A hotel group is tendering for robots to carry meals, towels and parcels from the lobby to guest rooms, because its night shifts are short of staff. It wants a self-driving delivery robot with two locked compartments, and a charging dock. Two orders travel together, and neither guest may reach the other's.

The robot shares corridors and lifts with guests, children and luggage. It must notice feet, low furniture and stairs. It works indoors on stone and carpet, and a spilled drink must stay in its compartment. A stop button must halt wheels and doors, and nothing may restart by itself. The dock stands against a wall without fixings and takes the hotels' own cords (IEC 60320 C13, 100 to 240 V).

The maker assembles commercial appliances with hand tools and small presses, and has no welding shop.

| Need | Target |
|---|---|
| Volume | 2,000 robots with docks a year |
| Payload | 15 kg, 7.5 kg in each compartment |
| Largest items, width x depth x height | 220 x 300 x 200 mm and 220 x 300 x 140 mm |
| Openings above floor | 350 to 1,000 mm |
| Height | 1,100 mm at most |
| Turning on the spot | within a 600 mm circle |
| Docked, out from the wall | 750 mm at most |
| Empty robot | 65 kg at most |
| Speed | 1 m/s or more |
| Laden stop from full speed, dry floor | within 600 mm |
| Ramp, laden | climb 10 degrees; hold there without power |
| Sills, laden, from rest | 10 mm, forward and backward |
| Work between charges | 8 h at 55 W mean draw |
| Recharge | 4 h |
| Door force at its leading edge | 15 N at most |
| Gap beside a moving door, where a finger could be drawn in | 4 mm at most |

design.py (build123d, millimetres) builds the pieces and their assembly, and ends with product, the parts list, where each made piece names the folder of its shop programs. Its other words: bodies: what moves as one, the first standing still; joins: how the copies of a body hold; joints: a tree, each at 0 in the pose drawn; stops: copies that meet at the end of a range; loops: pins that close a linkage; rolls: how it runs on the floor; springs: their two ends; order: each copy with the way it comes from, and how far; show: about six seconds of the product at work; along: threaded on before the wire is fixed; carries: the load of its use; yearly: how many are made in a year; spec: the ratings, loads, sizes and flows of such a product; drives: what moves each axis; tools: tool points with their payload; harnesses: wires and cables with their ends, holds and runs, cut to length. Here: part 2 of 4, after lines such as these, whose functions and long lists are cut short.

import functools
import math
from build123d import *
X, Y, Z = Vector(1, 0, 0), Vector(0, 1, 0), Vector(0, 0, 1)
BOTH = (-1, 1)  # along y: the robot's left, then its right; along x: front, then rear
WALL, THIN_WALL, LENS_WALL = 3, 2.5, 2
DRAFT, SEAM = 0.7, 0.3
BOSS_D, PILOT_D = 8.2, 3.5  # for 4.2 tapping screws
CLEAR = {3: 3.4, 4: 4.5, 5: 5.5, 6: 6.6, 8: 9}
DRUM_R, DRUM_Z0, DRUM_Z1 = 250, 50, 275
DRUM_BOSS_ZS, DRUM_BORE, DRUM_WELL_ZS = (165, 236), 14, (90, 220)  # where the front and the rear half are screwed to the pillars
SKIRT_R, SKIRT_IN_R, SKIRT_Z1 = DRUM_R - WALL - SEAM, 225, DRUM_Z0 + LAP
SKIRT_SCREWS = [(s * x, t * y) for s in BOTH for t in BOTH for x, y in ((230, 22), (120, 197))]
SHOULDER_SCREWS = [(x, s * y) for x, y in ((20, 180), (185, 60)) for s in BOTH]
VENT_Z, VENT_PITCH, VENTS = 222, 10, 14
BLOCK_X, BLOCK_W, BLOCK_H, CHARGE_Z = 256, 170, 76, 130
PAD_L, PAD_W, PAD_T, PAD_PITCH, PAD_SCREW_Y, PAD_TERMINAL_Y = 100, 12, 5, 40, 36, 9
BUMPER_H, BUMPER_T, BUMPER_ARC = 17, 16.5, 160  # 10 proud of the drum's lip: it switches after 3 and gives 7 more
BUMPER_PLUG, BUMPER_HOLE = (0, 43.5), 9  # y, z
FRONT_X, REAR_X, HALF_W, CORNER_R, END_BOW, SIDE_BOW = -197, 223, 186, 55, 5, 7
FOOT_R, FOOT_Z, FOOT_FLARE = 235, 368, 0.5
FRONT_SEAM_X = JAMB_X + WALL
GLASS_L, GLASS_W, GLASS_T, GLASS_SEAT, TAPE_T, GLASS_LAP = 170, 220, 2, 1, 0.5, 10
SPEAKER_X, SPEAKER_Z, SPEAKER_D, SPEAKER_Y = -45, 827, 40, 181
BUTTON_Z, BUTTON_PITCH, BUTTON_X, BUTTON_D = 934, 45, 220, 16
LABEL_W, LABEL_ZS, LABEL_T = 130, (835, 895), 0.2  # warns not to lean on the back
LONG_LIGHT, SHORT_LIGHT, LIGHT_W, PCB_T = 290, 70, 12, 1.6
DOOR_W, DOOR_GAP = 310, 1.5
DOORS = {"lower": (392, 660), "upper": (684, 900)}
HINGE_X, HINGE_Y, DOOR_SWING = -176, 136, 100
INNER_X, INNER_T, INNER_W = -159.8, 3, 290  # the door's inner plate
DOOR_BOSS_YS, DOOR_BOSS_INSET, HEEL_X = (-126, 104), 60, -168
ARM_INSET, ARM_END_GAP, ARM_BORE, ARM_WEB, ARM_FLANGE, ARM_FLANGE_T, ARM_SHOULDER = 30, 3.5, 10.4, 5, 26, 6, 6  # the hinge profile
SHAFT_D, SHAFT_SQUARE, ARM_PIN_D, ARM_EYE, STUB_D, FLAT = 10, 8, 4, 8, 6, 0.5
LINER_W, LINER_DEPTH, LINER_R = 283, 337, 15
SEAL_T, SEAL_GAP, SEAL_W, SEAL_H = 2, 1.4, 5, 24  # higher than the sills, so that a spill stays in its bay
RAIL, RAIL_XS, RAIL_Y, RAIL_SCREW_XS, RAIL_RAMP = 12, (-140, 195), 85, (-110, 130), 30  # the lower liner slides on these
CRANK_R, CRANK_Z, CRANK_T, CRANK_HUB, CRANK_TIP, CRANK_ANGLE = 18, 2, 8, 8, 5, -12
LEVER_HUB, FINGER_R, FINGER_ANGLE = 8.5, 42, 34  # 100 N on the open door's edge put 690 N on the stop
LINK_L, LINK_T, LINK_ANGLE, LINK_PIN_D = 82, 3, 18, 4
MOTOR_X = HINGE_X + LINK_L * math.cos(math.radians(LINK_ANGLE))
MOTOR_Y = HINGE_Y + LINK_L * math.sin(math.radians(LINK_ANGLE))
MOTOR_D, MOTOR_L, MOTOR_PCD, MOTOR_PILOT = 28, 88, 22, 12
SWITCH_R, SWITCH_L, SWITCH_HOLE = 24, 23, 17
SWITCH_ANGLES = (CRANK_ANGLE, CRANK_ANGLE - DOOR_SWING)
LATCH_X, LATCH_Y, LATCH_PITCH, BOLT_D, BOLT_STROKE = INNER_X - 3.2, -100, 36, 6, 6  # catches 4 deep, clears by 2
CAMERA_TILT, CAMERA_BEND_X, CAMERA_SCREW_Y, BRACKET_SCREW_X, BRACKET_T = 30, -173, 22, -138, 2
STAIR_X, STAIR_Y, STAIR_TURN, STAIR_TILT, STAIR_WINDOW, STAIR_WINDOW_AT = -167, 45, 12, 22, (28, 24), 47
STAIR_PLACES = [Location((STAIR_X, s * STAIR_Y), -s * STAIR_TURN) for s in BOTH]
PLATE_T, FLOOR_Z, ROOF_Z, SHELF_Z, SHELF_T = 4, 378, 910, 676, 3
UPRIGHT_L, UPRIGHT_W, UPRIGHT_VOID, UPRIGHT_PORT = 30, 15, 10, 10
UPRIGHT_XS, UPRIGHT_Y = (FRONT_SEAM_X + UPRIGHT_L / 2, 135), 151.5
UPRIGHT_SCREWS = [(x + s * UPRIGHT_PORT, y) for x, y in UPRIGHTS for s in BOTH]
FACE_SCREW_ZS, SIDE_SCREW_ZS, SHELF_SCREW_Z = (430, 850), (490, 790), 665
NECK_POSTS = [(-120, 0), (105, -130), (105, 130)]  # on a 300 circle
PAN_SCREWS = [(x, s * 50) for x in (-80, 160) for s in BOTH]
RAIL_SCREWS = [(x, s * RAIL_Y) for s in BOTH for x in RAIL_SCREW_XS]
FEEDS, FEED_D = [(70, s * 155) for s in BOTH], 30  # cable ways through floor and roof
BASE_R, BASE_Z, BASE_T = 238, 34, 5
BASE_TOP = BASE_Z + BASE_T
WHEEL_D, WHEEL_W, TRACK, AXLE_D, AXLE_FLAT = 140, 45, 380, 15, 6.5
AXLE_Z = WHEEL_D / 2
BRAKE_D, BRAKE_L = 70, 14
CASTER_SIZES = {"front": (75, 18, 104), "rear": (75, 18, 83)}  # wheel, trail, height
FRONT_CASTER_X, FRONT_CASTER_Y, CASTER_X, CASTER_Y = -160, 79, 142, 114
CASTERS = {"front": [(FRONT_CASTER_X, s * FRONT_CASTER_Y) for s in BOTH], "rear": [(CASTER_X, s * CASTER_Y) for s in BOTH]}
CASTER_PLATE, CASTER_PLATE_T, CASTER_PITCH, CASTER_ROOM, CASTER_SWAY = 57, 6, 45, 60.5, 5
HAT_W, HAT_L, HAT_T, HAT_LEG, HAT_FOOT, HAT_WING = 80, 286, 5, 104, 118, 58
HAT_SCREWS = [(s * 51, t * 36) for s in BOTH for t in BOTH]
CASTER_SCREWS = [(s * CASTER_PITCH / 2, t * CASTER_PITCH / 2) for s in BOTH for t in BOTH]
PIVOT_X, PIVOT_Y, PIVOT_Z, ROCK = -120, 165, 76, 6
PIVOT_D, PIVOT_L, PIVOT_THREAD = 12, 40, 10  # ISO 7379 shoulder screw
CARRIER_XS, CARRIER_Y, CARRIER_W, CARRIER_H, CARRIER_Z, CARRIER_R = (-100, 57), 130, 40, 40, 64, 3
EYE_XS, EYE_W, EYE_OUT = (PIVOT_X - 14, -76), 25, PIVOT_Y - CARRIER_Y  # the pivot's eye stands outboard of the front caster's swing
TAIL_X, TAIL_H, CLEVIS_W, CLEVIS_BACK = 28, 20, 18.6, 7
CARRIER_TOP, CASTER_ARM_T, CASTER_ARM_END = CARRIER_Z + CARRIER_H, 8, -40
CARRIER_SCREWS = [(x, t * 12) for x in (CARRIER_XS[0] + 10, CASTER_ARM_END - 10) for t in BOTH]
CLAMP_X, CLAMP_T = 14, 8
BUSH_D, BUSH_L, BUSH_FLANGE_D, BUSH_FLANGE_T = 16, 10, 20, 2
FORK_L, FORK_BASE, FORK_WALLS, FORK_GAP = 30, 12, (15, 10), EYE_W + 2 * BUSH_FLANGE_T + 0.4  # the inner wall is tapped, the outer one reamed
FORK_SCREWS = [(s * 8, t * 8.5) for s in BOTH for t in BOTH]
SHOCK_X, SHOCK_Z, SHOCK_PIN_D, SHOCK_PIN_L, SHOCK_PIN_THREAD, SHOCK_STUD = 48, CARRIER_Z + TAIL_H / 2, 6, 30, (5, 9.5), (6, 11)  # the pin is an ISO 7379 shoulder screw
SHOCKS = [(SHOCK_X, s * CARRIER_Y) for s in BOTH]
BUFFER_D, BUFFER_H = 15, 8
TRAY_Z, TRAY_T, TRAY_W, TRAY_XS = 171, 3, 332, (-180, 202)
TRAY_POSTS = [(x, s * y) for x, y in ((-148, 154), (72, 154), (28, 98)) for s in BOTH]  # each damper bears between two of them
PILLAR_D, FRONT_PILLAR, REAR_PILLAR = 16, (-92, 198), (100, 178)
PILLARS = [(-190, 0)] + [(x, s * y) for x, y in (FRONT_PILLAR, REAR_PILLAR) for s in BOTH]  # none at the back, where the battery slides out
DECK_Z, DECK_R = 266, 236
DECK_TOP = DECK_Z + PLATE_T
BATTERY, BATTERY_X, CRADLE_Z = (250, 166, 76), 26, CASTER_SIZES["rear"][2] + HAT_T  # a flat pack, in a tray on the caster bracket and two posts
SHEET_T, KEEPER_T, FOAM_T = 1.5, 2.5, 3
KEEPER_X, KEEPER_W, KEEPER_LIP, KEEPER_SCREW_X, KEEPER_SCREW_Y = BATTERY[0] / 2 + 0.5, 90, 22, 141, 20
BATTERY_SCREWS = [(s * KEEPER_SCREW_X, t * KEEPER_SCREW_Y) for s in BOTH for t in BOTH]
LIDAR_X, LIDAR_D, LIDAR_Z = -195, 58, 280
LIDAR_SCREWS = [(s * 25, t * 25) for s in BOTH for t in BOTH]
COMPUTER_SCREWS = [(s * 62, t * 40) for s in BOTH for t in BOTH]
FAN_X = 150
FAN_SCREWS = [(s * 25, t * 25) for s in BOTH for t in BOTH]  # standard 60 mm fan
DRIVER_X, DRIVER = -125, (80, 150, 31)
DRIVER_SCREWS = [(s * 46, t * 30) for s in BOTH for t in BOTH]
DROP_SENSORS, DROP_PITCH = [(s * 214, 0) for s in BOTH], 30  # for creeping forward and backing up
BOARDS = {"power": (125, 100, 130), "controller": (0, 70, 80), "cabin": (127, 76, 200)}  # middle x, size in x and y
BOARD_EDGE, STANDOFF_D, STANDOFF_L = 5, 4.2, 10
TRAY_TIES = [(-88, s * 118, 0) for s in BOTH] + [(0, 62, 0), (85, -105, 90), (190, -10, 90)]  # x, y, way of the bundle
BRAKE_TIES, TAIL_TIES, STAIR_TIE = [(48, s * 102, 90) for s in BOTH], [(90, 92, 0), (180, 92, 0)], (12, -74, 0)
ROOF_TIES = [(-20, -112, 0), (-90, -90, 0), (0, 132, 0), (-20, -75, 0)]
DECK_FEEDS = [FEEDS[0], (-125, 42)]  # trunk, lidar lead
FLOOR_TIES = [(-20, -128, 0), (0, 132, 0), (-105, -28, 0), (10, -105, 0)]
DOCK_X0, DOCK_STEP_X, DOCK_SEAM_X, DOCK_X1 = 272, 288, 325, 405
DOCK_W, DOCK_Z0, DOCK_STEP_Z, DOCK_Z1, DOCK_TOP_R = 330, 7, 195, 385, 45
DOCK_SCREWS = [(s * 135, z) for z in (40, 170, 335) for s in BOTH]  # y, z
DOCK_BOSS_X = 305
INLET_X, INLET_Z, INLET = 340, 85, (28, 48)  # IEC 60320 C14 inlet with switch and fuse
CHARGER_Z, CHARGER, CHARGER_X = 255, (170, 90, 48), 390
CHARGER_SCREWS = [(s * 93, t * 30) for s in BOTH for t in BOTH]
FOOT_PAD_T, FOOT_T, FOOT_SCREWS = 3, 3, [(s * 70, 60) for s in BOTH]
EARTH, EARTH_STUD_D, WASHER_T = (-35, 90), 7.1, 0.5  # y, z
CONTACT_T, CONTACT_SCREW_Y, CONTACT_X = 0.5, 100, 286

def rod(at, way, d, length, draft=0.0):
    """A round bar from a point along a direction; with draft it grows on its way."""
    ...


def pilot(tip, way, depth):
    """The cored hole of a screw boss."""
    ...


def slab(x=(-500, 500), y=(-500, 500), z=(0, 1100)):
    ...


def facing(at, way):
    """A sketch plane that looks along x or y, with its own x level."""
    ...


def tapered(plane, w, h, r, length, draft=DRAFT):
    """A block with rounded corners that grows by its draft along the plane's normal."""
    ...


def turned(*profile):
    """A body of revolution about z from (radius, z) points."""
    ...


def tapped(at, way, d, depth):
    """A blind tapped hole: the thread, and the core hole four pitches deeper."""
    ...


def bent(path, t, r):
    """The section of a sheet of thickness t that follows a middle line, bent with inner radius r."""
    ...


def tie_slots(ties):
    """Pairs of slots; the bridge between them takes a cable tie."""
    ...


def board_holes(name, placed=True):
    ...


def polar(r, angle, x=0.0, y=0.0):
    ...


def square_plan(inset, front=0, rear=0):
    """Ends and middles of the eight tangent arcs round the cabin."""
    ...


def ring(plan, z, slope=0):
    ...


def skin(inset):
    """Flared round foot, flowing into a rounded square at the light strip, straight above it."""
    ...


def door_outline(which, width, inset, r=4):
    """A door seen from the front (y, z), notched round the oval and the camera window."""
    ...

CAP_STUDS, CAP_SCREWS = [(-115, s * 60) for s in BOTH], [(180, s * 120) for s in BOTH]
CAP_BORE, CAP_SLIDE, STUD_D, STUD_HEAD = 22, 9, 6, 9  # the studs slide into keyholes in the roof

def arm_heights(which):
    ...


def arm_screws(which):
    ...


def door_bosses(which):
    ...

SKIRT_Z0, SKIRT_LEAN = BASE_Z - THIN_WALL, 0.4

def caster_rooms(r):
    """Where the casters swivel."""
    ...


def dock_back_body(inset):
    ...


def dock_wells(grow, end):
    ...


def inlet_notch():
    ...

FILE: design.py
def make_dock_back():
    with BuildPart() as p:
        add(dock_back_body(0) - dock_back_body(WALL))
        add(dock_wells(WALL, DOCK_X1 - 1))
        add(dock_wells(0, DOCK_X1 + 1), mode=Mode.SUBTRACT)
        add([rod((DOCK_BOSS_X, y, z), X, CLEAR[4], WALL) for y, z in DOCK_SCREWS], mode=Mode.SUBTRACT)
        for y, z in [(y, CHARGER_Z + z) for y, z in CHARGER_SCREWS] + FOOT_SCREWS:
            add(rod((CHARGER_X, y, z), X, BOSS_D, DOCK_X1 - CHARGER_X - 1, DRAFT))
            add(pilot((CHARGER_X, y, z), X, DOCK_X1 - CHARGER_X - WALL * ((y, z) not in FOOT_SCREWS)), mode=Mode.SUBTRACT)
        with BuildSketch(Plane.YZ.offset(DOCK_X1)):  # vents below and above the charger
            with Locations([(0, CHARGER_Z + s * 80) for s in BOTH]):
                with GridLocations(70, VENT_PITCH, 3, 3):
                    SlotOverall(60, 3)
        extrude(amount=-WALL, mode=Mode.SUBTRACT)
        add([inlet_notch(), rod((DOCK_X1, *EARTH), -X, EARTH_STUD_D + 2, WALL)], mode=Mode.SUBTRACT)
    return p.part


# ======== Chassis
def holes(places, d):
    with BuildSketch() as circles:
        with Locations(places):
            Circle(d / 2)
    return circles.sketch


def moved(places, x=0.0, y=0.0):
    return [(u + x, v + y) for u, v in places]


def buffer_x():
    """Where the rebound stop stands so that the carrier's tail meets its rim at the end of the rocker's swing."""
    tilt = math.radians(ROCK)
    return PIVOT_X + (PIVOT_Z - (PIVOT_Z - CARRIER_Z) / math.cos(tilt) - BASE_TOP - BUFFER_H) / math.tan(tilt) - BUFFER_D / 2


def both_sides(places, x=0.0, y=CARRIER_Y):
    return [p for s in BOTH for p in moved(places, x, s * y)]


BRACKET_FEET, BATTERY_POSTS = moved(HAT_SCREWS, CASTER_X), moved(BATTERY_SCREWS[:2], BATTERY_X)
FORK_FEET, CLAMP_SCREWS = both_sides(FORK_SCREWS, PIVOT_X, PIVOT_Y), both_sides([(s * CLAMP_X, 0) for s in BOTH])
BUFFER_PLACES = both_sides([(0, 0)], buffer_x(), CARRIER_Y - (CARRIER_W + CLEVIS_W) / 4)
BASE_TAPS = SKIRT_SCREWS + BUFFER_PLACES
DROP_SCREWS = [(x, y + t * DROP_PITCH / 2) for x, y in DROP_SENSORS for t in BOTH]


def make_base_plate():
    with BuildPart() as p:
        with BuildSketch():
            Circle(BASE_R)
            add(caster_rooms(CASTER_ROOM), mode=Mode.SUBTRACT)
            for x, y in CASTERS["front"] + CASTERS["rear"]:
                with PolarLocations(BASE_R, 1, math.degrees(math.atan2(y, x))):
                    Rectangle(44, 84, mode=Mode.SUBTRACT)
            with GridLocations(1, TRACK + 48, 1, 2):
                RectangleRounded(WHEEL_D + 12, 100, 8, mode=Mode.SUBTRACT)
                RectangleRounded(BRAKE_D + 4, 128, 6, mode=Mode.SUBTRACT)
            with Locations(moved(CLAMP_SCREWS, -3)):  # the clamp screws' heads dip into their key holes
                SlotOverall(19, 12, mode=Mode.SUBTRACT)
            add(holes(PILLARS + TRAY_POSTS + FORK_FEET, CLEAR[6]), mode=Mode.SUBTRACT)
            add(holes(BATTERY_POSTS, CLEAR[4]), mode=Mode.SUBTRACT)
            add(holes(DROP_SENSORS, 16), mode=Mode.SUBTRACT)
            add(holes(BRACKET_FEET, 5), mode=Mode.SUBTRACT)  # M5
            add(holes(DROP_SCREWS, 3), mode=Mode.SUBTRACT)  # M3
            add(holes(BASE_TAPS, 4), mode=Mode.SUBTRACT)  # M4
        extrude(amount=BASE_T)
    return p.part


def hat_path(width, height, span, t):
    """Middle line of a hat section from its outer sizes, feet on y = 0."""
    half = [(span / 2, t / 2), (width / 2 - t / 2, t / 2), (width / 2 - t / 2, height - t / 2)]
    return [(-x, y) for x, y in half] + half[::-1]


HAT_H = CRADLE_Z - BASE_TOP
HAT_PATH = hat_path(HAT_W, HAT_H, HAT_FOOT, HAT_T)
HAT_TAPS = moved(BATTERY_SCREWS[2:], BATTERY_X - CASTER_X)


def make_caster_bracket():
    with BuildPart() as p:
        with BuildSketch(Plane.XZ):
            add(bent(HAT_PATH, HAT_T, HAT_T))
        extrude(amount=HAT_LEG / 2, both=True)
        with BuildSketch(Plane.XY.offset(HAT_H)):  # flat wings, under which the casters swivel
            Rectangle(HAT_WING, HAT_L)
        extrude(amount=-HAT_T)
        with BuildSketch():
            add(holes(HAT_SCREWS, CLEAR[5]))
            add(holes(moved(CASTER_SCREWS, y=-CASTER_Y) + moved(CASTER_SCREWS, y=CASTER_Y), CLEAR[6]))
            add(holes(HAT_TAPS, 4))  # M4
        extrude(amount=HAT_H, mode=Mode.SUBTRACT)
    return p.part


def column(length, thread, depth):
    with BuildPart() as p:
        add(rod((0, 0, 0), Z, PILLAR_D, length))
        add([tapped((0, 0, 0), Z, thread, depth), tapped((0, 0, length), -Z, thread, depth)], mode=Mode.SUBTRACT)
    return p.part


PILLAR, NECK_POST = (DECK_Z - BASE_TOP, 6, 15), (FLOOR_Z - DECK_TOP, 8, 19)  # length, thread, its depth
TRAY_POST, BATTERY_POST = (TRAY_Z - BASE_TOP, 6, 15), (CRADLE_Z - BASE_TOP, 4, 10)


def make_pillar():
    length, thread, depth = PILLAR
    with BuildPart() as p:
        Box(PILLAR_D, PILLAR_D, length, align=(Align.CENTER, Align.CENTER, Align.MIN))
        add([tapped((0, 0, 0), Z, thread, depth), tapped((0, 0, length), -Z, thread, depth)], mode=Mode.SUBTRACT)
        add([rod((-PILLAR_D / 2, 0, z - BASE_TOP), X, CLEAR[4], PILLAR_D) for z in DRUM_BOSS_ZS], mode=Mode.SUBTRACT)
        add([rod((-PILLAR_D / 2, 0, z - BASE_TOP), X, 4, PILLAR_D) for z in DRUM_WELL_ZS], mode=Mode.SUBTRACT)  # M4
    return p.part


def make_neck_post():
    return column(*NECK_POST)


def make_tray_post():
    return column(*TRAY_POST)


def make_battery_post():
    return column(*BATTERY_POST)


CARRIER_TAP = 14


@functools.cache
def make_right_wheel_carrier():
    """The rocker's beam: the pivot's eye at its nose, the caster arm on top, the motor's axle below, and a clevis for the damper in its tail."""
    half, eye, pin = CARRIER_W / 2, [EYE_OUT + s * EYE_W / 2 for s in BOTH], (SHOCK_X, 0, SHOCK_Z - CARRIER_Z)
    with BuildPart() as p:
        with BuildSketch() as outline:
            roots = [(EYE_XS[1], half), (CARRIER_XS[0], eye[0])]
            Polygon((CARRIER_XS[0], -half), (CARRIER_XS[1], -half), (CARRIER_XS[1], half), roots[0], (EYE_XS[1], eye[1]), (EYE_XS[0], eye[1]), (EYE_XS[0], eye[0]), roots[1], align=None)
            fillet([outline.vertices().sort_by_distance(root)[0] for root in roots], CARRIER_R)
        extrude(amount=CARRIER_H)
        with BuildSketch(Plane.XZ):
            with Locations((TAIL_X, TAIL_H)):
                RectangleRounded(CARRIER_H, CARRIER_H, CARRIER_R, align=Align.MIN)
        extrude(amount=half, both=True, mode=Mode.SUBTRACT)
        with BuildSketch():
            SlotCenterPoint((CARRIER_XS[1], 0), (SHOCK_X - CLEVIS_BACK, 0), CLEVIS_W)
        extrude(amount=CARRIER_H, mode=Mode.SUBTRACT)
        add(rod(pin, -Y, SHOCK_PIN_D, half), mode=Mode.SUBTRACT)  # H7
        add(rod(pin, Y, SHOCK_PIN_THREAD[0], half), mode=Mode.SUBTRACT)  # M5
        with Locations([facing((PIVOT_X, y, PIVOT_Z - CARRIER_Z), Y * s) for y, s in zip(eye, BOTH)]):
            CounterSinkHole(BUSH_D / 2, BUSH_D / 2 + 0.5, counter_sink_angle=90)  # H7
        with BuildSketch(Plane.XZ):  # seat for the 15 mm motor axle, whose flat stands 0.5 proud
            with Locations((0, AXLE_Z - CARRIER_Z)):
                Circle(AXLE_D / 2)
                Rectangle(AXLE_D, AXLE_D, align=(Align.CENTER, Align.MAX))
        extrude(amount=CARRIER_W, both=True, mode=Mode.SUBTRACT)
        add([tapped((s * CLAMP_X, 0, 0), Z, 5, CARRIER_TAP) for s in BOTH], mode=Mode.SUBTRACT)
        add([tapped((x, y, CARRIER_H), -Z, 6, CARRIER_TAP) for x, y in CARRIER_SCREWS], mode=Mode.SUBTRACT)
    return p.part


def make_left_wheel_carrier():
    with BuildPart() as p:
        mirror(make_right_wheel_carrier(), about=Plane.XZ)
    return p.part


CASTER_ARM_HOLES = moved(CARRIER_SCREWS, y=CARRIER_Y) + moved(CASTER_SCREWS, FRONT_CASTER_X, FRONT_CASTER_Y)


def make_caster_arm():
    """Drawn for the right side; the left one is turned over."""
    x0, x1, y0, y1 = (c + s * 30 for c in (FRONT_CASTER_X, FRONT_CASTER_Y) for s in BOTH)
    inner, outer, tail = CARRIER_Y - CARRIER_W / 2, CARRIER_Y + CARRIER_W / 2, CASTER_ARM_END
    with BuildPart() as p:
        with BuildSketch() as outline:
            Polygon((x0, y0), (x1, y0), (x1, inner - 18), (x1 + 18, inner), (tail, inner), (tail, outer), (x1 + 2, outer), (x0, y1), align=None)
            fillet(outline.vertices(), 5)
            add(holes(CASTER_ARM_HOLES, CLEAR[6]), mode=Mode.SUBTRACT)
        extrude(amount=CASTER_ARM_T)
    return p.part


FORK_YS, FORK_EYE = (-FORK_GAP / 2 - FORK_WALLS[0], FORK_GAP / 2 + FORK_WALLS[1]), PIVOT_Z - BASE_TOP


def fork_section():
    top = FORK_EYE + PIVOT_D + 1
    with BuildSketch() as section:
        with Locations((FORK_YS[0], 0)):
            Rectangle(FORK_YS[1] - FORK_YS[0], top, align=Align.MIN)
        with Locations((0, FORK_BASE)):
            RectangleRounded(FORK_GAP, top, 3, align=(Align.CENTER, Align.MIN), mode=Mode.SUBTRACT)
        chamfer(section.vertices().sort_by_distance((FORK_YS[0], 0, 0))[0], 8)  # the front caster swings past here
        fillet(section.vertices().group_by(Axis.Y)[0] + section.vertices().group_by(Axis.Y)[-1], 1)
    return section.sketch


def make_pivot_fork():
    with BuildPart() as p:
        with BuildSketch(Plane.YZ):
            add(fork_section())
        extrude(amount=FORK_L / 2, both=True)
        add(rod((0, 0, FORK_EYE), Y, PIVOT_D, FORK_YS[1]), mode=Mode.SUBTRACT)  # H7
        add(rod((0, 0, FORK_EYE), -Y, PIVOT_THREAD, -FORK_YS[0]), mode=Mode.SUBTRACT)  # M10
        extrude(holes(FORK_SCREWS, 6), amount=FORK_BASE, mode=Mode.SUBTRACT)  # M6
    return p.part


def make_axle_clamp():
    with BuildPart() as p:
        with BuildSketch():
            RectangleRounded(44, CARRIER_W, 3)
            add(holes([(s * CLAMP_X, 0) for s in BOTH], CLEAR[5]), mode=Mode.SUBTRACT)
        extrude(amount=CLAMP_T)
    return p.part


def tube(d, bore, length):
    with BuildPart() as p:
        with BuildSketch():
            Circle(d / 2)
            Circle(bore / 2, mode=Mode.SUBTRACT)
        extrude(amount=length)
    return p.part


CRADLE_X, CRADLE_L = BATTERY[1] / 2 + SHEET_T / 2 + 1, 2 * KEEPER_SCREW_X + 20
CRADLE_PATH = [(-CRADLE_X, 22), (-CRADLE_X, SHEET_T / 2), (CRADLE_X, SHEET_T / 2), (CRADLE_X, 22)]
CRADLE_HOLES = [(y, x) for x, y in BATTERY_SCREWS]
KEEPER_H, KEEPER_HOLE = BATTERY[2] + FOAM_T - 1 + KEEPER_T / 2, 5.5
KEEPER_PATH = [(KEEPER_X - KEEPER_LIP, KEEPER_H), (KEEPER_X + KEEPER_T / 2, KEEPER_H), (KEEPER_X + KEEPER_T / 2, KEEPER_T / 2), (CRADLE_L / 2, KEEPER_T / 2)]


def make_battery_tray():
    with BuildPart() as p:
        with BuildSketch(Plane.XZ):
            add(bent(CRADLE_PATH, SHEET_T, SHEET_T))
        extrude(amount=CRADLE_L / 2, both=True)
        extrude(holes(CRADLE_HOLES, KEEPER_HOLE), amount=SHEET_T, mode=Mode.SUBTRACT)
    return p.part


def make_battery_clamp():
    with BuildPart() as p:
        with BuildSketch(Plane.XZ):
            add(bent(KEEPER_PATH, KEEPER_T, KEEPER_T))
        extrude(amount=KEEPER_W / 2, both=True)
        extrude(holes(BATTERY_SCREWS[2:], KEEPER_HOLE), amount=KEEPER_T, mode=Mode.SUBTRACT)
    return p.part


def make_battery_pad():
    with BuildPart() as p:
        with BuildSketch():
            RectangleRounded(KEEPER_LIP - 6, KEEPER_W - 4, 2)
        extrude(amount=FOAM_T)  # squeezed to 2
    return p.part


def make_electronics_tray():
    with BuildPart() as p:
        with BuildSketch():
            Circle(BASE_R)
            with Locations((sum(TRAY_XS) / 2, 0)):
                Rectangle(TRAY_XS[1] - TRAY_XS[0], TRAY_W, mode=Mode.INTERSECT)
            with Locations([(-27, s * 112) for s in BOTH]):  # the wheel leads swing here
                RectangleRounded(86, 48, 10, mode=Mode.SUBTRACT)
            add(holes(TRAY_POSTS + SHOCKS, CLEAR[6]), mode=Mode.SUBTRACT)
            add(tie_slots(TRAY_TIES + BRAKE_TIES + TAIL_TIES + [STAIR_TIE]), mode=Mode.SUBTRACT)
            add(holes(board_holes("power") + board_holes("controller"), STANDOFF_D), mode=Mode.SUBTRACT)
            add(holes(moved(DRIVER_SCREWS, DRIVER_X), 3), mode=Mode.SUBTRACT)  # M3
        extrude(amount=TRAY_T)
    return p.part


DECK_TAPS = SHOULDER_SCREWS + COMPUTER_SCREWS + moved(FAN_SCREWS, FAN_X)


def make_deck():
    with BuildPart() as p:
        with BuildSketch():
            Circle(DECK_R)
            add(holes(PILLARS, CLEAR[6]), mode=Mode.SUBTRACT)
            add(holes(NECK_POSTS, CLEAR[8]), mode=Mode.SUBTRACT)
            add(holes(DECK_FEEDS, FEED_D), mode=Mode.SUBTRACT)
            add(holes([(FAN_X, 0)], 56), mode=Mode.SUBTRACT)
            add(holes(moved(LIDAR_SCREWS, LIDAR_X), STANDOFF_D), mode=Mode.SUBTRACT)
            add(holes(DECK_TAPS, 4), mode=Mode.SUBTRACT)  # M4
        extrude(amount=PLATE_T)
    return p.part


# ======== Cabin frame and door gear
MOTOR_SCREWS = [polar(s * MOTOR_PCD / 2, 0, MOTOR_X, MOTOR_Y) for s in BOTH]
SWITCH_SCREWS = [polar(SWITCH_R + SWITCH_HOLE, a, MOTOR_X, MOTOR_Y) for a in SWITCH_ANGLES]
FINGER_FLANK, FINGER_OPEN = math.degrees(math.acos((LEVER_HUB - CRANK_TIP) / FINGER_R)), FINGER_ANGLE - DOOR_SWING
DOOR_STOP_D = 10  # head of an ISO 4762 M6 screw
DOOR_STOP = polar(CRANK_TIP + DOOR_STOP_D / 2, FINGER_OPEN - FINGER_FLANK, *polar(FINGER_R, FINGER_OPEN, HINGE_X, HINGE_Y))
LATCH_SCREWS = [(LATCH_X, LATCH_Y + s * LATCH_PITCH / 2) for s in BOTH]
CAMERA_BRACKET_SCREWS = [(BRACKET_SCREW_X, s * CAMERA_SCREW_Y) for s in BOTH]
STAIR_SCREWS = [tuple((place * Pos(x - CAMERA_BEND_X, y)).position)[:2] for place in STAIR_PLACES for x, y in CAMERA_BRACKET_SCREWS]
SINK_D = 11.2  # ISO 10642 M5; the door levers pass over these heads
DOOR_BUSH_D, DOOR_BUSH_IN, SLEEVE_D, SLEEVE_L = 13, 6, 12, 12
JOURNAL_D, JOURNAL_L, JOURNAL_LEAD_IN = 8, 6.5, 0.3  # the shafts' shoulders shut the middle bush in, with 1 of play at each end
SLEEVE_Z = SHELF_Z + SHELF_T - SLEEVE_L


def end_plate_holes():
    """What floor and roof share: cable ways, and one door's bush, motor, switches, stop and latch."""
    with BuildSketch() as cuts:
        add(holes(FEEDS, FEED_D))
        add(holes([(HINGE_X, HINGE_Y)], DOOR_BUSH_D))  # H7
        add(holes([(MOTOR_X, MOTOR_Y)], MOTOR_PILOT + 0.3))
        add(holes(MOTOR_SCREWS, CLEAR[3]))
        add(holes([(LATCH_X, LATCH_Y)], BOLT_D + 1))
        add(holes(SWITCH_SCREWS + LATCH_SCREWS, 3))  # M3
        add(holes([DOOR_STOP], 6))  # M6
    return cuts.sketch


def make_floor_plate():
    with BuildPart() as p:
        with BuildSketch():
            Circle(FOOT_R - 10)
            add(holes([(HINGE_X, HINGE_Y)], DOOR_BUSH_D + 5))
            with Locations((FRONT_SEAM_X - 40, 0)):
                Rectangle(600, 500, align=(Align.MIN, Align.CENTER), mode=Mode.INTERSECT)
            add(end_plate_holes(), mode=Mode.SUBTRACT)
            add(holes(NECK_POSTS, CLEAR[8]), mode=Mode.SUBTRACT)
            add(holes(PAN_SCREWS + RAIL_SCREWS, CLEAR[4]), mode=Mode.SUBTRACT)
            add(holes(STAIR_SCREWS, 3), mode=Mode.SUBTRACT)  # M3
            add(tie_slots(FLOOR_TIES), mode=Mode.SUBTRACT)
        extrude(amount=PLATE_T)
        with Locations([Plane((x, y, 0), z_dir=-Z) for x, y in UPRIGHT_SCREWS]):
            CounterSinkHole(CLEAR[5] / 2, SINK_D / 2, counter_sink_angle=90)
    return p.part


def make_roof_plate():
    with BuildPart() as p:
        with BuildSketch():
            add(Face(ring(square_plan(WALL + 2), 0)))
            with Locations((FRONT_X, 0)):  # room for the camera
                RectangleRounded(80, 96, 5, mode=Mode.SUBTRACT)
            add(end_plate_holes(), mode=Mode.SUBTRACT)
            add(holes(CAP_SCREWS, CLEAR[4]), mode=Mode.SUBTRACT)
            add(holes(board_holes("cabin"), STANDOFF_D), mode=Mode.SUBTRACT)
            add(holes(CAMERA_BRACKET_SCREWS, 3), mode=Mode.SUBTRACT)  # M3
            add(tie_slots(ROOF_TIES), mode=Mode.SUBTRACT)
            add(holes(moved(CAP_STUDS, -CAP_SLIDE), STUD_HEAD + 1), mode=Mode.SUBTRACT)
            with Locations(moved(CAP_STUDS, -CAP_SLIDE / 2)):
                SlotCenterToCenter(CAP_SLIDE, STUD_D + 0.4, mode=Mode.SUBTRACT)
        extrude(amount=PLATE_T)
        with Locations([(x, y, PLATE_T) for x, y in UPRIGHT_SCREWS]):
            CounterSinkHole(CLEAR[5] / 2, SINK_D / 2, counter_sink_angle=90)
    return p.part


RAMP_L = RAIL / math.tan(math.radians(RAIL_RAMP))


def make_liner_rail():
    x0, x1 = RAIL_XS
    with BuildPart() as p:
        with BuildSketch(Plane.XZ):
            Polygon((x0, 0), (x1, 0), (x1 - RAMP_L, RAIL), (x0, RAIL), align=None)
        extrude(amount=RAIL / 2, both=True)
        extrude(holes([(x, 0) for x in RAIL_SCREW_XS], 4), amount=RAIL, mode=Mode.SUBTRACT)  # M4
    return p.part


SHELF_Y = UPRIGHT_Y - UPRIGHT_W / 2 - SHELF_T / 2
SHELF_PATH = [(-SHELF_Y, -17), (-SHELF_Y, SHELF_T / 2), (SHELF_Y, SHELF_T / 2), (SHELF_Y, -17)]
SHELF_X0, SHELF_X1, SHELF_BEND_R = FRONT_SEAM_X + 5, 150, 4


def shelf_tongue():
    with BuildSketch() as tongue:
        with Locations((HINGE_X, HINGE_Y)):
            Circle(9.5)
        Polygon((HINGE_X, HINGE_Y - 9.5), (SHELF_X0 + 1, HINGE_Y - 9.5), (SHELF_X0 + 1, HINGE_Y), (SHELF_X0 - 2, HINGE_Y), (HINGE_X + 3, HINGE_Y + 9), align=None)
    return tongue.sketch


def shelf_notches():
    with BuildSketch() as notches:
        with Locations([(-85, s * (SHELF_Y + 10)) for s in BOTH]):
            RectangleRounded(60, 44, 3)
    return notches.sketch


def make_shelf():
    with BuildPart() as p:
        with BuildSketch(Plane.YZ.offset(SHELF_X0)):
            add(bent(SHELF_PATH, SHELF_T, SHELF_BEND_R))
        extrude(amount=SHELF_X1 - SHELF_X0)
        extrude(shelf_tongue(), amount=SHELF_T, dir=Z)
        extrude(shelf_notches(), amount=20, both=True, mode=Mode.SUBTRACT)
        add(rod((HINGE_X, HINGE_Y, 0), Z, SLEEVE_D, SHELF_T), mode=Mode.SUBTRACT)  # H7
        add([rod((x, -HALF_W, SHELF_SCREW_Z - SHELF_Z), Y, CLEAR[4], 2 * HALF_W) for x in UPRIGHT_XS], mode=Mode.SUBTRACT)
    return p.part


UPRIGHT_Z, UPRIGHT_TAP = FLOOR_Z + PLATE_T, 14


def upright_section():
    with BuildSketch() as section:
        RectangleRounded(UPRIGHT_L, UPRIGHT_W, 1)
        RectangleRounded(UPRIGHT_VOID + 1, UPRIGHT_VOID - 1, 0.5, mode=Mode.SUBTRACT)
    return section.sketch


def make_upright():
    length, y = ROOF_Z - UPRIGHT_Z, UPRIGHT_W / 2
    with BuildPart() as p:
        extrude(upright_section(), amount=length)
        for s in BOTH:
            add([tapped((s * UPRIGHT_PORT, 0, 0), Z, 5, UPRIGHT_TAP), tapped((s * UPRIGHT_PORT, 0, length), -Z, 5, UPRIGHT_TAP)], mode=Mode.SUBTRACT)
        add([rod((-UPRIGHT_L / 2, 0, z - UPRIGHT_Z), X, 4, UPRIGHT_L) for z in FACE_SCREW_ZS + SIDE_SCREW_ZS], mode=Mode.SUBTRACT)  # M4
        add(rod((0, y, SHELF_SCREW_Z - UPRIGHT_Z), -Y, CLEAR[4], UPRIGHT_W), mode=Mode.SUBTRACT)
    return p.part


def door_plate(which):
    with BuildPart() as p:
        with BuildSketch():
            add(door_outline(which, DOOR_W - 4, 2))
            with Locations((HINGE_Y - ARM_SHOULDER - SEAM, 0)):  # flush against the hinge profile's heel
                Rectangle(100, 2000, align=(Align.MIN, Align.CENTER), mode=Mode.SUBTRACT)
            add(holes(door_bosses(which) + arm_screws(which), CLEAR[4]), mode=Mode.SUBTRACT)
        extrude(amount=INNER_T)
    return p.part


def make_lower_door_plate():
    return door_plate("lower")


def make_upper_door_plate():
    return door_plate("upper")


GASKET_T, GASKET_W, GASKET_END_Y = 4, 4, 107  # soft open-cell foam, 2.5 kPa when squeezed to 2.8: 1.5 N m at the hinge


def gasket(which):
    """A dust and rattle strip. It is open on the hinge side, where the door's heel swings in."""
    with BuildPart() as p:
        with BuildSketch():
            add(door_outline(which, INNER_W, 2))
            add(door_outline(which, INNER_W - 2 * GASKET_W, 2 + GASKET_W, 2), mode=Mode.SUBTRACT)
            with Locations((GASKET_END_Y, 0)):
                Rectangle(100, 2000, align=(Align.MIN, Align.CENTER), mode=Mode.SUBTRACT)
        extrude(amount=GASKET_T)
    return p.part


def make_lower_gasket():
    return gasket("lower")


def make_upper_gasket():
    return gasket("upper")


def make_liner_seal():
    """Closed-cell foam between the surround and the floor and lower corners of a liner."""
    with BuildPart() as p:
        with BuildSketch():
            with Locations((0, SEAL_H)):
                RectangleRounded(LINER_W, 2 * SEAL_H, LINER_R)
                RectangleRounded(LINER_W - 2 * SEAL_W, 2 * (SEAL_H - SEAL_W), LINER_R - SEAL_W, mode=Mode.SUBTRACT)
                Rectangle(LINER_W, SEAL_H, align=(Align.CENTER, Align.MIN), mode=Mode.SUBTRACT)
        extrude(amount=SEAL_T)
    return p.part


ARM_REACH = INNER_X - HINGE_X
HEEL_R, ARM_LEAD_IN = ARM_REACH + INNER_T, ARM_BORE + 2


def arm_section():
    """Knuckle, flange for the inner plate, and a heel that closes the door's edge.

    The heel is round about the shaft and leaves 2.8 to the jamb; the leaf's own edge follows it with 3.5 at most, so the gap takes no finger.
    """
    back, web = ARM_REACH - ARM_FLANGE_T, ARM_WEB - ARM_EYE
    with BuildSketch() as section:
        Circle(HEEL_R)
        Circle(ARM_REACH, mode=Mode.SUBTRACT)
        with Locations((HEEL_X - HINGE_X + 0.5, 0)):
            Rectangle(HEEL_R, HEEL_R, align=Align.MIN, mode=Mode.INTERSECT)
        Polygon((0, -ARM_EYE), (back, -ARM_EYE), (back, -ARM_FLANGE), (ARM_REACH, -ARM_FLANGE), (ARM_REACH, -ARM_SHOULDER), (HEEL_R, -ARM_SHOULDER),
                (HEEL_R, 0), (ARM_REACH, 0), (ARM_REACH, web), (0, web), align=None)
        Circle(ARM_EYE)
        fillet(section.vertices().filter_by(lambda v: v.X > 1 and abs(v.Y) > 1 and abs(v.Y + ARM_SHOULDER) > 1), 0.8)
        Circle(ARM_BORE / 2, mode=Mode.SUBTRACT)
    return section.sketch


def arm_ends(which):
    z0, z1 = DOORS[which]
    return z0 + ARM_END_GAP, z1 - ARM_END_GAP


def hinge_profile(which):
    """One extruded bore runs the door's height and guides the shaft to both pin holes."""
    z0, z1 = arm_ends(which)
    with BuildPart() as p:
        with BuildSketch(Plane.XY.offset(z0)):
            add(arm_section())
        extrude(amount=z1 - z0)
        with Locations(Plane((0, 0, z0), z_dir=-Z), Plane.XY.offset(z1)):
            CounterSinkHole(ARM_BORE / 2, ARM_LEAD_IN / 2, depth=2, counter_sink_angle=90)
        for z in arm_heights(which):
            add(rod((-ARM_EYE, 0, z), X, ARM_PIN_D, 2 * ARM_EYE + 1), mode=Mode.SUBTRACT)  # for an ISO 8752 spring pin
            add(rod((HEEL_R, 0, z), -X, CLEAR[4], INNER_T + 1), mode=Mode.SUBTRACT)
        add([rod((ARM_REACH, y - HINGE_Y, z), -X, 4, ARM_FLANGE_T) for y, z in arm_screws(which)], mode=Mode.SUBTRACT)  # M4
    return p.part


def make_lower_hinge_profile():
    return hinge_profile("lower")


def make_upper_hinge_profile():
    return hinge_profile("upper")


FACES = {"lower": (FLOOR_Z, -1), "upper": (ROOF_Z + PLATE_T, 1)}  # outer face of each drive's plate, and the way out
SHAFT_PLAY, GROOVE_D, GROOVE_W, CLIP_T = 0.04, 9, 1.2, 1.1  # DIN 6799
GROOVE_AT = DOOR_BUSH_IN + 0.15  # with the lever home on its shoulder, the bush keeps 0.15 to 0.25 of end play
# Both bushes lie flange up on their plates. The lower door stands on its clip; the upper one hangs on its lever, which an end screw holds to the shoulder.
SHAFT_TOP, SHAFT_TAP, END_WASHER_T = CRANK_Z + CRANK_T - 0.3, 10, 1


def shaft_length(which):
    return abs(FACES[which][0] - SLEEVE_Z - SLEEVE_L / 2) - 0.5


def shaft_pins(which):
    return [-abs(z - FACES[which][0]) for z in arm_heights(which)]


def door_shaft(which):
    """z = 0 is the plate's outer face; the square stands out of it."""
    r, end, top, flat = (SHAFT_D - SHAFT_PLAY) / 2, -shaft_length(which), SHAFT_TOP, (SHAFT_SQUARE - SHAFT_PLAY) / 2
    journal = (JOURNAL_D - SHAFT_PLAY) / 2
    with BuildPart() as p:
        add(turned((0, end), (journal - 0.5, end), (journal, end + 0.5), (journal, end + JOURNAL_L), (r - JOURNAL_LEAD_IN, end + JOURNAL_L), (r, end + JOURNAL_L + JOURNAL_LEAD_IN),
                   (r, -GROOVE_AT - GROOVE_W), (GROOVE_D / 2, -GROOVE_AT - GROOVE_W), (GROOVE_D / 2, -GROOVE_AT),
                   (r, -GROOVE_AT), (r, top - 0.5), (r - 0.5, top), (0, top)))
        add([slab((flat, SHAFT_D), z=(CRANK_Z, top)).rotate(Axis.Z, 90 * k) for k in range(4)], mode=Mode.SUBTRACT)
        add([rod((-SHAFT_D / 2, 0, z), X, ARM_PIN_D, SHAFT_D) for z in shaft_pins(which)], mode=Mode.SUBTRACT)
        add(tapped((0, 0, top), -Z, 4, SHAFT_TAP), mode=Mode.SUBTRACT)
    return p.part


def make_lower_shaft():
    return door_shaft("lower")


def make_upper_shaft():
    return door_shaft("upper")

def d_section():
    with BuildSketch() as section:
        Circle(STUB_D / 2)
        with Locations((FLAT - STUB_D / 2, 0)):
            Rectangle(2, STUB_D, align=(Align.MAX, Align.CENTER), mode=Mode.SUBTRACT)
    return section.sketch


def crank_outline(r=CRANK_HUB, reach=CRANK_R):
    flank = math.degrees(math.acos((r - CRANK_TIP) / reach))
    hub, tip = [polar(r, s * flank) for s in BOTH], [polar(CRANK_TIP, s * flank, reach) for s in BOTH]
    with BuildSketch() as outline:
        with BuildLine():
            ThreePointArc(hub[1], (-r, 0), hub[0])
            Line(hub[0], tip[0])
            ThreePointArc(tip[0], (reach + CRANK_TIP, 0), tip[1])
            Line(tip[1], hub[1])
        make_face()
    return outline.sketch


def lever_outline():
    """A short arm for the link, and a long finger for the stop."""
    with BuildSketch() as outline:
        add(crank_outline(LEVER_HUB).rotate(Axis.Z, CRANK_ANGLE))
        add(crank_outline(LEVER_HUB, FINGER_R).rotate(Axis.Z, FINGER_ANGLE))
        fillet(outline.vertices().sort_by_distance((*polar(CRANK_R, (CRANK_ANGLE + FINGER_ANGLE) / 2), 0))[0], 2)
    return outline.sketch


def square_section():
    with BuildSketch() as section:
        RectangleRounded(SHAFT_SQUARE, SHAFT_SQUARE, 0.9)
    return section.sketch


def make_door_lever():
    with BuildPart() as p:
        extrude(lever_outline() - square_section(), amount=CRANK_T, dir=Z)
        add(rod((*polar(CRANK_R, CRANK_ANGLE), 0), Z, 3, CRANK_T), mode=Mode.SUBTRACT)  # M3
        add(rod((0, 0, CRANK_T / 2), -Y, 3, LEVER_HUB + 1), mode=Mode.SUBTRACT)  # M3 set screw
    return p.part


def make_crank():
    with BuildPart() as p:
        extrude(crank_outline() - d_section(), amount=CRANK_T, dir=Z)
        add(rod((CRANK_R, 0, 0), Z, 3, CRANK_T), mode=Mode.SUBTRACT)  # M3
        add(rod((0, 0, CRANK_T / 2), -X, 3, CRANK_HUB), mode=Mode.SUBTRACT)  # M3 set screw
    return p.part


LINK_BORE = LINK_PIN_D + 0.05


def make_door_link():
    with BuildPart() as p:
        with BuildSketch():
            with Locations((LINK_L / 2, 0)):
                SlotCenterToCenter(LINK_L, 9)
            add(holes([(0, 0), (LINK_L, 0)], LINK_BORE), mode=Mode.SUBTRACT)
        extrude(amount=LINK_T)
    return p.part


CAMERA_SEAT, CAMERA_BRACKET_W = 13, 60


def bracket_path(tilt):
    return [polar(21, 180 + tilt, 0, BRACKET_T / 2), (0, BRACKET_T / 2), (BRACKET_SCREW_X - CAMERA_BEND_X + 8, BRACKET_T / 2)]


def bracket_flange(tilt):
    return Pos(0, 0, BRACKET_T / 2) * Rot(0, -tilt, 0) * Pos(-CAMERA_SEAT, 0, -BRACKET_T / 2)


def sensor_bracket(tilt):
    with BuildPart() as p:
        with BuildSketch(Plane.XZ):
            add(bent(bracket_path(tilt), BRACKET_T, BRACKET_T))
        extrude(amount=CAMERA_BRACKET_W / 2, both=True)
        with BuildSketch(Plane(bracket_flange(tilt)), Plane(origin=(BRACKET_SCREW_X - CAMERA_BEND_X, 0, 0))):
            add(holes([(0, s * CAMERA_SCREW_Y) for s in BOTH], CLEAR[3]))
        extrude(amount=BRACKET_T, mode=Mode.SUBTRACT)
    return p.part


def make_camera_bracket():
    return sensor_bracket(CAMERA_TILT)


def make_stair_bracket():
    return sensor_bracket(STAIR_TILT)


def circuit_board(name):
    with BuildPart() as p:
        with BuildSketch():
            Rectangle(*BOARDS[name][1:])
            add(holes(board_holes(name, placed=False), 3.2), mode=Mode.SUBTRACT)
        extrude(amount=PCB_T)
    return p.part


def make_power_board():
    return circuit_board("power")


def make_controller_board():
    return circuit_board("controller")


def make_cabin_board():
    return circuit_board("cabin")


def light_board(length):
    with BuildPart() as p:
        with BuildSketch():
            Rectangle(length, LIGHT_W)
        extrude(amount=PCB_T)
    return p.part


def make_long_light():
    return light_board(LONG_LIGHT)


def make_short_light():
    return light_board(SHORT_LIGHT)


# ======== Dock's metal pieces
FOOT_W, CONTACT_R = 240, 1.5
FOOT_PATH = [(DOCK_X0 + 6, FOOT_PAD_T + FOOT_T / 2), (DOCK_X1 + FOOT_T / 2, FOOT_PAD_T + FOOT_T / 2), (DOCK_X1 + FOOT_T / 2, 120)]
CONTACT_TIP_X = BLOCK_X + PAD_T - 0.3  # drawn at first touch; the robot backs 2 further for 7 N, and the buffers stop it at 4
SPADE_W, SPADE_L, SPADE_Y = 4.8, 7, CONTACT_SCREW_Y + 8  # each end is a 4.8 x 0.5 tab to IEC 61210, so no current passes under a screw
CONTACT_PATH = hat_path(PAD_L, CONTACT_X + CONTACT_T - CONTACT_TIP_X, 2 * (SPADE_Y + SPADE_L), CONTACT_T)


def make_dock_foot():
    with BuildPart() as p:
        with BuildSketch(Plane.XZ):
            add(bent(FOOT_PATH, FOOT_T, FOOT_T))
        extrude(amount=FOOT_W / 2, both=True)
        add([rod((DOCK_X1, y, z), X, CLEAR[4], FOOT_T) for y, z in FOOT_SCREWS], mode=Mode.SUBTRACT)
        add(rod((DOCK_X1, *EARTH), X, EARTH_STUD_D, FOOT_T), mode=Mode.SUBTRACT)
    return p.part


def make_dock_contact():
    with BuildPart() as p:
        with BuildSketch(Plane.XZ):
            add(bent(CONTACT_PATH, CONTACT_T, CONTACT_R))
        extrude(amount=PAD_W / 2, both=True)
        add([slab((s * SPADE_Y, s * DOCK_W), (t * SPADE_W / 2, t * PAD_W)) for s in BOTH for t in BOTH], mode=Mode.SUBTRACT)
        extrude(holes([(s * CONTACT_SCREW_Y, 0) for s in BOTH], CLEAR[4]), amount=CONTACT_T, mode=Mode.SUBTRACT)
    return p.part


# ======== Bought parts
HEADS = {"ISO4762": {3: (5.5, 3), 4: (7, 4), 5: (8.5, 5), 6: (10, 6), 8: (13, 8)}, "ISO7380": {3: (5.7, 1.65), 4: (7.6, 2.2), 5: (9.5, 2.75), 6: (10.5, 3.3)}, "TAPPING": {4.2: (8, 3.5)}}


@functools.cache
def screw(name):
    kind, size = name.split()
    d, length = map(float, size.lstrip("M").split("x"))
    r, (tip, point) = d / 2, (0.1 * d, 0.8 * d) if kind == "TAPPING" else (0.39 * d, 0.12 * d)
    across, high = HEADS[kind][d] if kind in HEADS else (d, 0)
    rim, crown = {"ISO4762": (0.9, 0.45), "ISO7380": (0.3, 0.27)}.get(kind, (0.55, 0.33))
    head = [(r, 0)] + [(across / 2, 0), (across / 2, rim * high), (crown * across, high)] * (high > 0)
    if kind == "ISO10642":
        head = [(r, -0.62 * d), (1.12 * d, 0)]
    with BuildPart() as p:
        add(turned((0, -length), (tip, -length), (r, point - length), *head, (0, high)))
        with BuildSketch(Plane.XY.offset(high)):
            RegularPolygon(0.3 * d, 6)
        extrude(amount=-0.35 * d, mode=Mode.SUBTRACT)
    return p.part


NUTS = {4: (7, 5), 6: (10, 6)}  # DIN 985: across flats, height


def lock_nut(d):
    across, high = NUTS[d]
    with BuildPart() as p:
        with BuildSketch():
            RegularPolygon(across / 2, 6, major_radius=False)
        extrude(amount=high - 2)
        add(rod((0, 0, 0), Z, across - 0.5, high))
        Hole(d / 2)
    return p.part


def unit(*solids, less=()):
    with BuildPart() as p:
        add(list(solids))
        if less:
            add(list(less), mode=Mode.SUBTRACT)
    return p.part


def case(length, width, height, r=3, z=0):
    return tapered(Plane.XY.offset(z), length, width, r, height, 0)


def bores(places, d, depth, z=0):
    return [rod((x, y, z), Z, d, depth) for x, y in places]


AXLE_END = CARRIER_Y - CARRIER_W / 2 - 2
GLAND_Y, BRAKE_Y = AXLE_END - 8, (TRACK - WHEEL_W - BRAKE_L) / 2 - 1


def hub_stator():
    """Axle with flat, wound stator, brake and cable elbow; z points away from the robot's middle, y down."""
    inner, elbow = AXLE_END - TRACK / 2, GLAND_Y - TRACK / 2
    return unit(rod((0, 0, inner), Z, AXLE_D, 19 - inner), rod((0, 0, -13), Z, 94, 26), rod((0, 0, inner), -Z, 12, inner - elbow + 6), rod((0, 0, elbow), -Y, 11, 14),
                rod((0, 0, BRAKE_Y - (TRACK + BRAKE_L) / 2), Z, BRAKE_D, BRAKE_L), less=[slab(y=(AXLE_FLAT, 9), z=(inner, inner + CARRIER_W + 4))])


def shoulder_screw(d, length, thread_d, thread_l, head_d, head_h):
    """z = 0 is the shoulder's seat; the thread points to -z."""
    r, top = d / 2 - 0.015, length + head_h
    with BuildPart() as p:
        add(turned((0, -thread_l), (thread_d / 2, -thread_l), (thread_d / 2, 0), (r, 0), (r, length), (head_d / 2, length), (head_d / 2, top), (0, top)))
        with BuildSketch(Plane.XY.offset(top)):
            RegularPolygon(d / 4, 6, major_radius=False)
        extrude(amount=-head_h / 2, mode=Mode.SUBTRACT)
    return p.part


def stud_buffer():
    return unit(rod((0, 0, 0), Z, BUFFER_D, BUFFER_H), rod((0, 0, 0), -Z, 4, BASE_T))


# The coil-over damper stands along z on its eye.
SHOCK_H, SHOCK_TRAVEL = TRAY_Z - SHOCK_Z, (SHOCK_X - PIVOT_X) * math.sin(math.radians(ROCK))
SHOCK_BALL, SHOCK_SEATS, SHOCK_PISTON, COIL_D, BUMP_H = SHOCK_H - 8, (16, 77), 27, 28, 6


def shock_body():
    return unit(rod((0, -9, 0), Y, 14, 18), rod((0, 0, 4), Z, 16, SHOCK_SEATS[1] - BUMP_H - SHOCK_TRAVEL - 4), rod((0, 0, SHOCK_SEATS[0]), -Z, COIL_D, 3), rod((0, 0, SHOCK_SEATS[0]), Z, 21.6, 3),
                less=[rod((0, -9, 0), Y, SHOCK_PIN_D + 0.02, 18), rod((0, 0, SHOCK_PISTON - SHOCK_TRAVEL - 2), Z, 12.1, 2 * SHOCK_TRAVEL + 7), rod((0, 0, SHOCK_PISTON), Z, 6.1, SHOCK_H)])


def shock_rod():
    return unit(rod((0, 0, SHOCK_PISTON), Z, 12, 5), rod((0, 0, SHOCK_PISTON), Z, 6, SHOCK_BALL - SHOCK_PISTON), rod((0, 0, SHOCK_SEATS[1]), Z, COIL_D, 2), Pos(0, 0, SHOCK_BALL) * Solid.make_sphere(5))


def shock_mount():
    return unit(rod((0, 0, SHOCK_H), -Z, 20, 12), rod((0, 0, SHOCK_H), Z, *SHOCK_STUD), less=[Pos(0, 0, SHOCK_BALL) * Solid.make_sphere(5.05), rod((0, 0, SHOCK_BALL), -Z, 7.5, 5)])


def shock_spring():
    return unit(rod((0, 0, SHOCK_SEATS[0]), Z, COIL_D, SHOCK_SEATS[1] - SHOCK_SEATS[0]), less=bores([(0, 0)], COIL_D - 6, SHOCK_H))


def bump_stop():
    return unit(rod((0, 0, SHOCK_SEATS[1]), -Z, 16, BUMP_H), less=bores([(0, 0)], 6, SHOCK_H))


def hub_wheel():
    w, r, axle = WHEEL_W / 2, WHEEL_D / 2, AXLE_D / 2 + 0.05
    with BuildPart() as p:
        add(turned((axle, -w), (18, -w), (22, 3 - w), (52, 3 - w), (54, -w), (r, -w), (r, w), (54, w), (52, w - 3), (22, w - 3), (18, w), (0, w),
                   (0, 19.1), (axle, 19.1), (axle, 13.1), (47.5, 13.1), (47.5, -13.1), (axle, -13.1)))
        fillet(p.edges().filter_by(GeomType.CIRCLE).group_by(SortBy.RADIUS)[-1], 7)
    return p.part


def caster_plate(end):
    top = CASTER_SIZES[end][2]
    under = top - CASTER_PLATE_T
    return unit(case(CASTER_PLATE, CASTER_PLATE, CASTER_PLATE_T, 4, under), rod((0, 0, under), -Z, 8, 9), rod((0, 0, top - 17), Z, 10, 2), less=bores(CASTER_SCREWS, 6, CASTER_PLATE_T, under))


def caster_fork(end):
    d, trail, top = CASTER_SIZES[end]
    under = top - CASTER_PLATE_T
    with BuildPart() as p:
        with BuildSketch(Plane.XZ):
            Polygon((-16, top - 19), (trail - 12, d / 2 - 9), (trail + 10, d / 2 - 9), (trail + 10, d / 2 + 9), (16, top - 19), align=None)
        extrude(amount=5, both=True)
        add([rod((0, 0, under), -Z, 42, min(13, under - d - 0.5)), rod((0, 0, under), -Z, 11.6, 13), rod((trail, 0, d / 2), Y, 12, 5.9), rod((trail, 0, d / 2), -Y, 12, 5.9)])
        add([rod((0, 0, top - 15), Z, 8.1, 9), rod((0, 0, top - 17.1), Z, 10.1, 2.2), rod((trail, -6, d / 2), Y, 8.1, 12)], mode=Mode.SUBTRACT)
    return p.part


def caster_wheels(end):
    r = CASTER_SIZES[end][0] / 2
    with BuildPart() as p:
        add(turned((0, -21), (r, -21), (r, -6), (4, -6), (4, 6), (r, 6), (r, 21), (0, 21)))
        fillet(p.edges().filter_by(GeomType.CIRCLE).group_by(SortBy.RADIUS)[-1], 3)
    return p.part


def battery():
    with BuildPart() as p:
        Box(*BATTERY, align=(Align.CENTER, Align.CENTER, Align.MIN))
        fillet(p.edges(), 2)
    return p.part


def flanged(size, screws, d):
    """A finned box with a mounting flange at each end."""
    length, width, height = size
    fins = [slab((x - 1.5, x + 1.5), z=(height - 5, height)) for x in range(-32, 33, 8)]
    return unit(case(length, width, height), case(2 * screws[-1][0] + 10, 2 * screws[-1][1] + 14, 2), less=bores(screws, CLEAR[d], 2) + fins)


def lidar():
    return unit(case(60, 60, 3, 4), turned((0, 3), (LIDAR_D / 2, 3), (LIDAR_D / 2, 46), (LIDAR_D / 2 - 3, 66), (0, 67)), less=bores(LIDAR_SCREWS, CLEAR[3], 3))


def fan():
    blades = [slab((10, 27), (-5, 5), (-0.5, 0.5)).rotate(Axis.X, 40).moved(Pos(0, 0, 8)).rotate(Axis.Z, k * 360 / 7) for k in range(7)]
    frame = unit(case(60, 60, 15, 4), less=bores([(0, 0)], 57, 15) + bores(FAN_SCREWS, CLEAR[4], 15))
    return unit(frame, case(58, 3, 2, 0), case(3, 58, 2, 0), rod((0, 0, 0), Z, 25, 13), *blades)


def drop_sensor():
    return unit(case(18, 20, 12), case(9, DROP_PITCH + 7, 2, 4), less=bores([(0, s * DROP_PITCH / 2) for s in BOTH], CLEAR[3], 2))


def stair_sensor():
    return unit(case(18, 52, 10, 2, -10), *[rod((-8, s * 4, -5), -X, 6, 1.5) for s in BOTH], less=bores([(0, s * CAMERA_SCREW_Y) for s in BOTH], 3, 6, -6))


BUMPER_STUB_X = -SKIRT_R + 2 * THIN_WALL


def bumper_edge():
    z0, z1 = DRUM_Z0 - 1 - BUMPER_H, DRUM_Z0 - 1
    back = [(SKIRT_R + 0.05 - SKIRT_LEAN * (SKIRT_Z1 - z) / (SKIRT_Z1 - SKIRT_Z0), z) for z in (z0, z1)]
    with BuildPart() as p:
        with BuildSketch(Plane.XZ.rotated((0, 0, 180 - BUMPER_ARC / 2))) as section:
            Polygon(back[0], (SKIRT_R + BUMPER_T, z0), (SKIRT_R + BUMPER_T, z1), back[1], align=None)
            fillet(section.vertices().group_by(Axis.X)[-1], 7)
        revolve(axis=Axis.Z, revolution_arc=BUMPER_ARC)
        add(rod((BUMPER_STUB_X, *BUMPER_PLUG), -X, 8, 9))
    return p.part


def rubber_foot(high):
    return turned((0, -high), (8.4, -high), (10, 0), (0, 0))


def grommet():
    r = FEED_D / 2
    return turned((r - 2.5, -1.5), (r + 2.5, -1.5), (r + 2.5, 0), (r, 0), (r, PLATE_T), (r + 2.5, PLATE_T), (r + 2.5, PLATE_T + 1.5), (r - 2.5, PLATE_T + 1.5))


def door_motor():
    """z = 0 is the plate's outer face, as for all of a door's drive."""
    return unit(rod((0, 0, -PLATE_T), -Z, MOTOR_D, 44), rod((0, 0, -PLATE_T), -Z, MOTOR_D - 1, MOTOR_L), rod((0, 0, -PLATE_T), Z, MOTOR_PILOT, 3),
                less=[rod((0, 0, 0), -Z, STUB_D + 0.05, 12), rod((0, 0, -11.95), -Z, 10.05, 4.1), *bores([(s * MOTOR_PCD / 2, 0) for s in BOTH], 3, 6, -PLATE_T - 6)])


def door_motor_shaft():
    return unit(rod((0, 0, -12), Z, STUB_D, 12 + CRANK_Z + CRANK_T), rod((0, 0, -12), -Z, 10, 4), less=[slab((-5, FLAT - STUB_D / 2), z=(1, 20))])


def flanged_bush(bore, d, length, flange_d, flange_t):
    r = bore / 2 + 0.01
    return turned((r, -length), (d / 2, -length), (d / 2, 0), (flange_d / 2, 0), (flange_d / 2, flange_t), (r, flange_t))


def e_clip():
    return unit(tube(18.5, GROOVE_D, CLIP_T), less=[slab((-10, 0), (-3.8, 3.8))])


def link_pin():
    high = LINK_T + 0.3
    return turned((0, -5), (1.5, -5), (1.5, 0), (LINK_PIN_D / 2, 0), (LINK_PIN_D / 2, high), (3.5, high), (3.5, high + 2), (0, high + 2))


def end_switch():
    return unit(slab((0, SWITCH_L), (-4, 4), (0, 7)), less=bores([(SWITCH_HOLE, 0)], 3.2, 7))


BOLT_SPRING_D, BOLT_SPRING_L = 4, 19


def latch_body():
    return unit(case(18, 26, 21, 2), case(14, LATCH_PITCH + 8, 2), less=[rod((0, 0, 0), Z, BOLT_D + 0.1, BOLT_SPRING_L), rod((0, 0, 10), Z, 9.1, 3 + BOLT_STROKE), *bores([(0, s * LATCH_PITCH / 2) for s in BOTH], CLEAR[3], 2)])


def latch_bolt():
    with BuildPart() as p:
        add([rod((0, 0, -20), Z, BOLT_D, 30), rod((0, 0, 10), Z, 9, 3)])
        add(rod((0, 0, 0), Z, BOLT_SPRING_D + 0.2, 13), mode=Mode.SUBTRACT)
        split(bisect_by=Plane(origin=(2, 0, -20), z_dir=(1, 0, 1)))  # the closing door lifts it by this bevel
    return p.part


def latch_spring():
    return tube(BOLT_SPRING_D, BOLT_SPRING_D - 0.6, BOLT_SPRING_L)


def depth_camera():
    return unit(case(18, 76, 20, 3, -20), *[rod((-8, y, -10), -X, 9, 1.5) for y in (-25, 0, 25)], less=bores([(0, s * CAMERA_SCREW_Y) for s in BOTH], 3, 6, -6))


SCREEN = (GLASS_L - 2 * GLASS_LAP - 4, GLASS_W - 2 * GLASS_LAP - 4, 6)
SCREEN_BOX = (90, 110, 24)


def touch_screen():
    return unit(case(GLASS_L, GLASS_W, GLASS_T, 12), case(*SCREEN, 3, -SCREEN[2]), case(*SCREEN_BOX, 3, -SCREEN_BOX[2]))


def speaker():
    return turned((0, 3), (SPEAKER_D / 2 - 4, 0), (SPEAKER_D / 2, 0), (SPEAKER_D / 2, 3), (11, 8), (11, 14), (0, 14))


def panel_button(head, high, depth):
    """For a 16 mm panel hole."""
    r = BUTTON_D / 2
    return turned((0, -depth), (r, -depth), (r, 0), (10, 0), (10, high / 3), (head / 2, high / 2), (head / 2, 0.8 * high), (head / 3, high), (0, high))


def warning_label():
    """Lies on the rear shell, below the buttons."""
    with BuildPart() as p:
        add(skin(-LABEL_T) & slab((200, 300), (-LABEL_W / 2, LABEL_W / 2), LABEL_ZS))
        add(skin(0), mode=Mode.SUBTRACT)
    return p.part


EYE_L = 22


def infrared_eye():
    """Beacon and receiver have one case, for a 16 mm panel hole."""
    return panel_button(14, 3, EYE_L)


def mains_inlet():
    """z points out of the dock's wall."""
    return unit(case(INLET[0] + 3, INLET[1] + 5, 2, 2), case(INLET[0], INLET[1], 24, 1, -24), case(10, INLET[1] + 1.4, 2, 0, -WALL - 2.05), less=[slab((-9, 9), (-21, 4), (-16, 2))])


def mains_plug():
    return unit(slab((-9.03, 9.03), (-21, 4), (-16, 2)), Pos(0, -8.5, 0) * case(24, 28, 18, 5, 2), rod((10, -8.5, 12), X, 12, 22, -4))


# ======== Where the pieces stand
def at(point, way=Z):
    return Plane(origin=point, z_dir=way).location
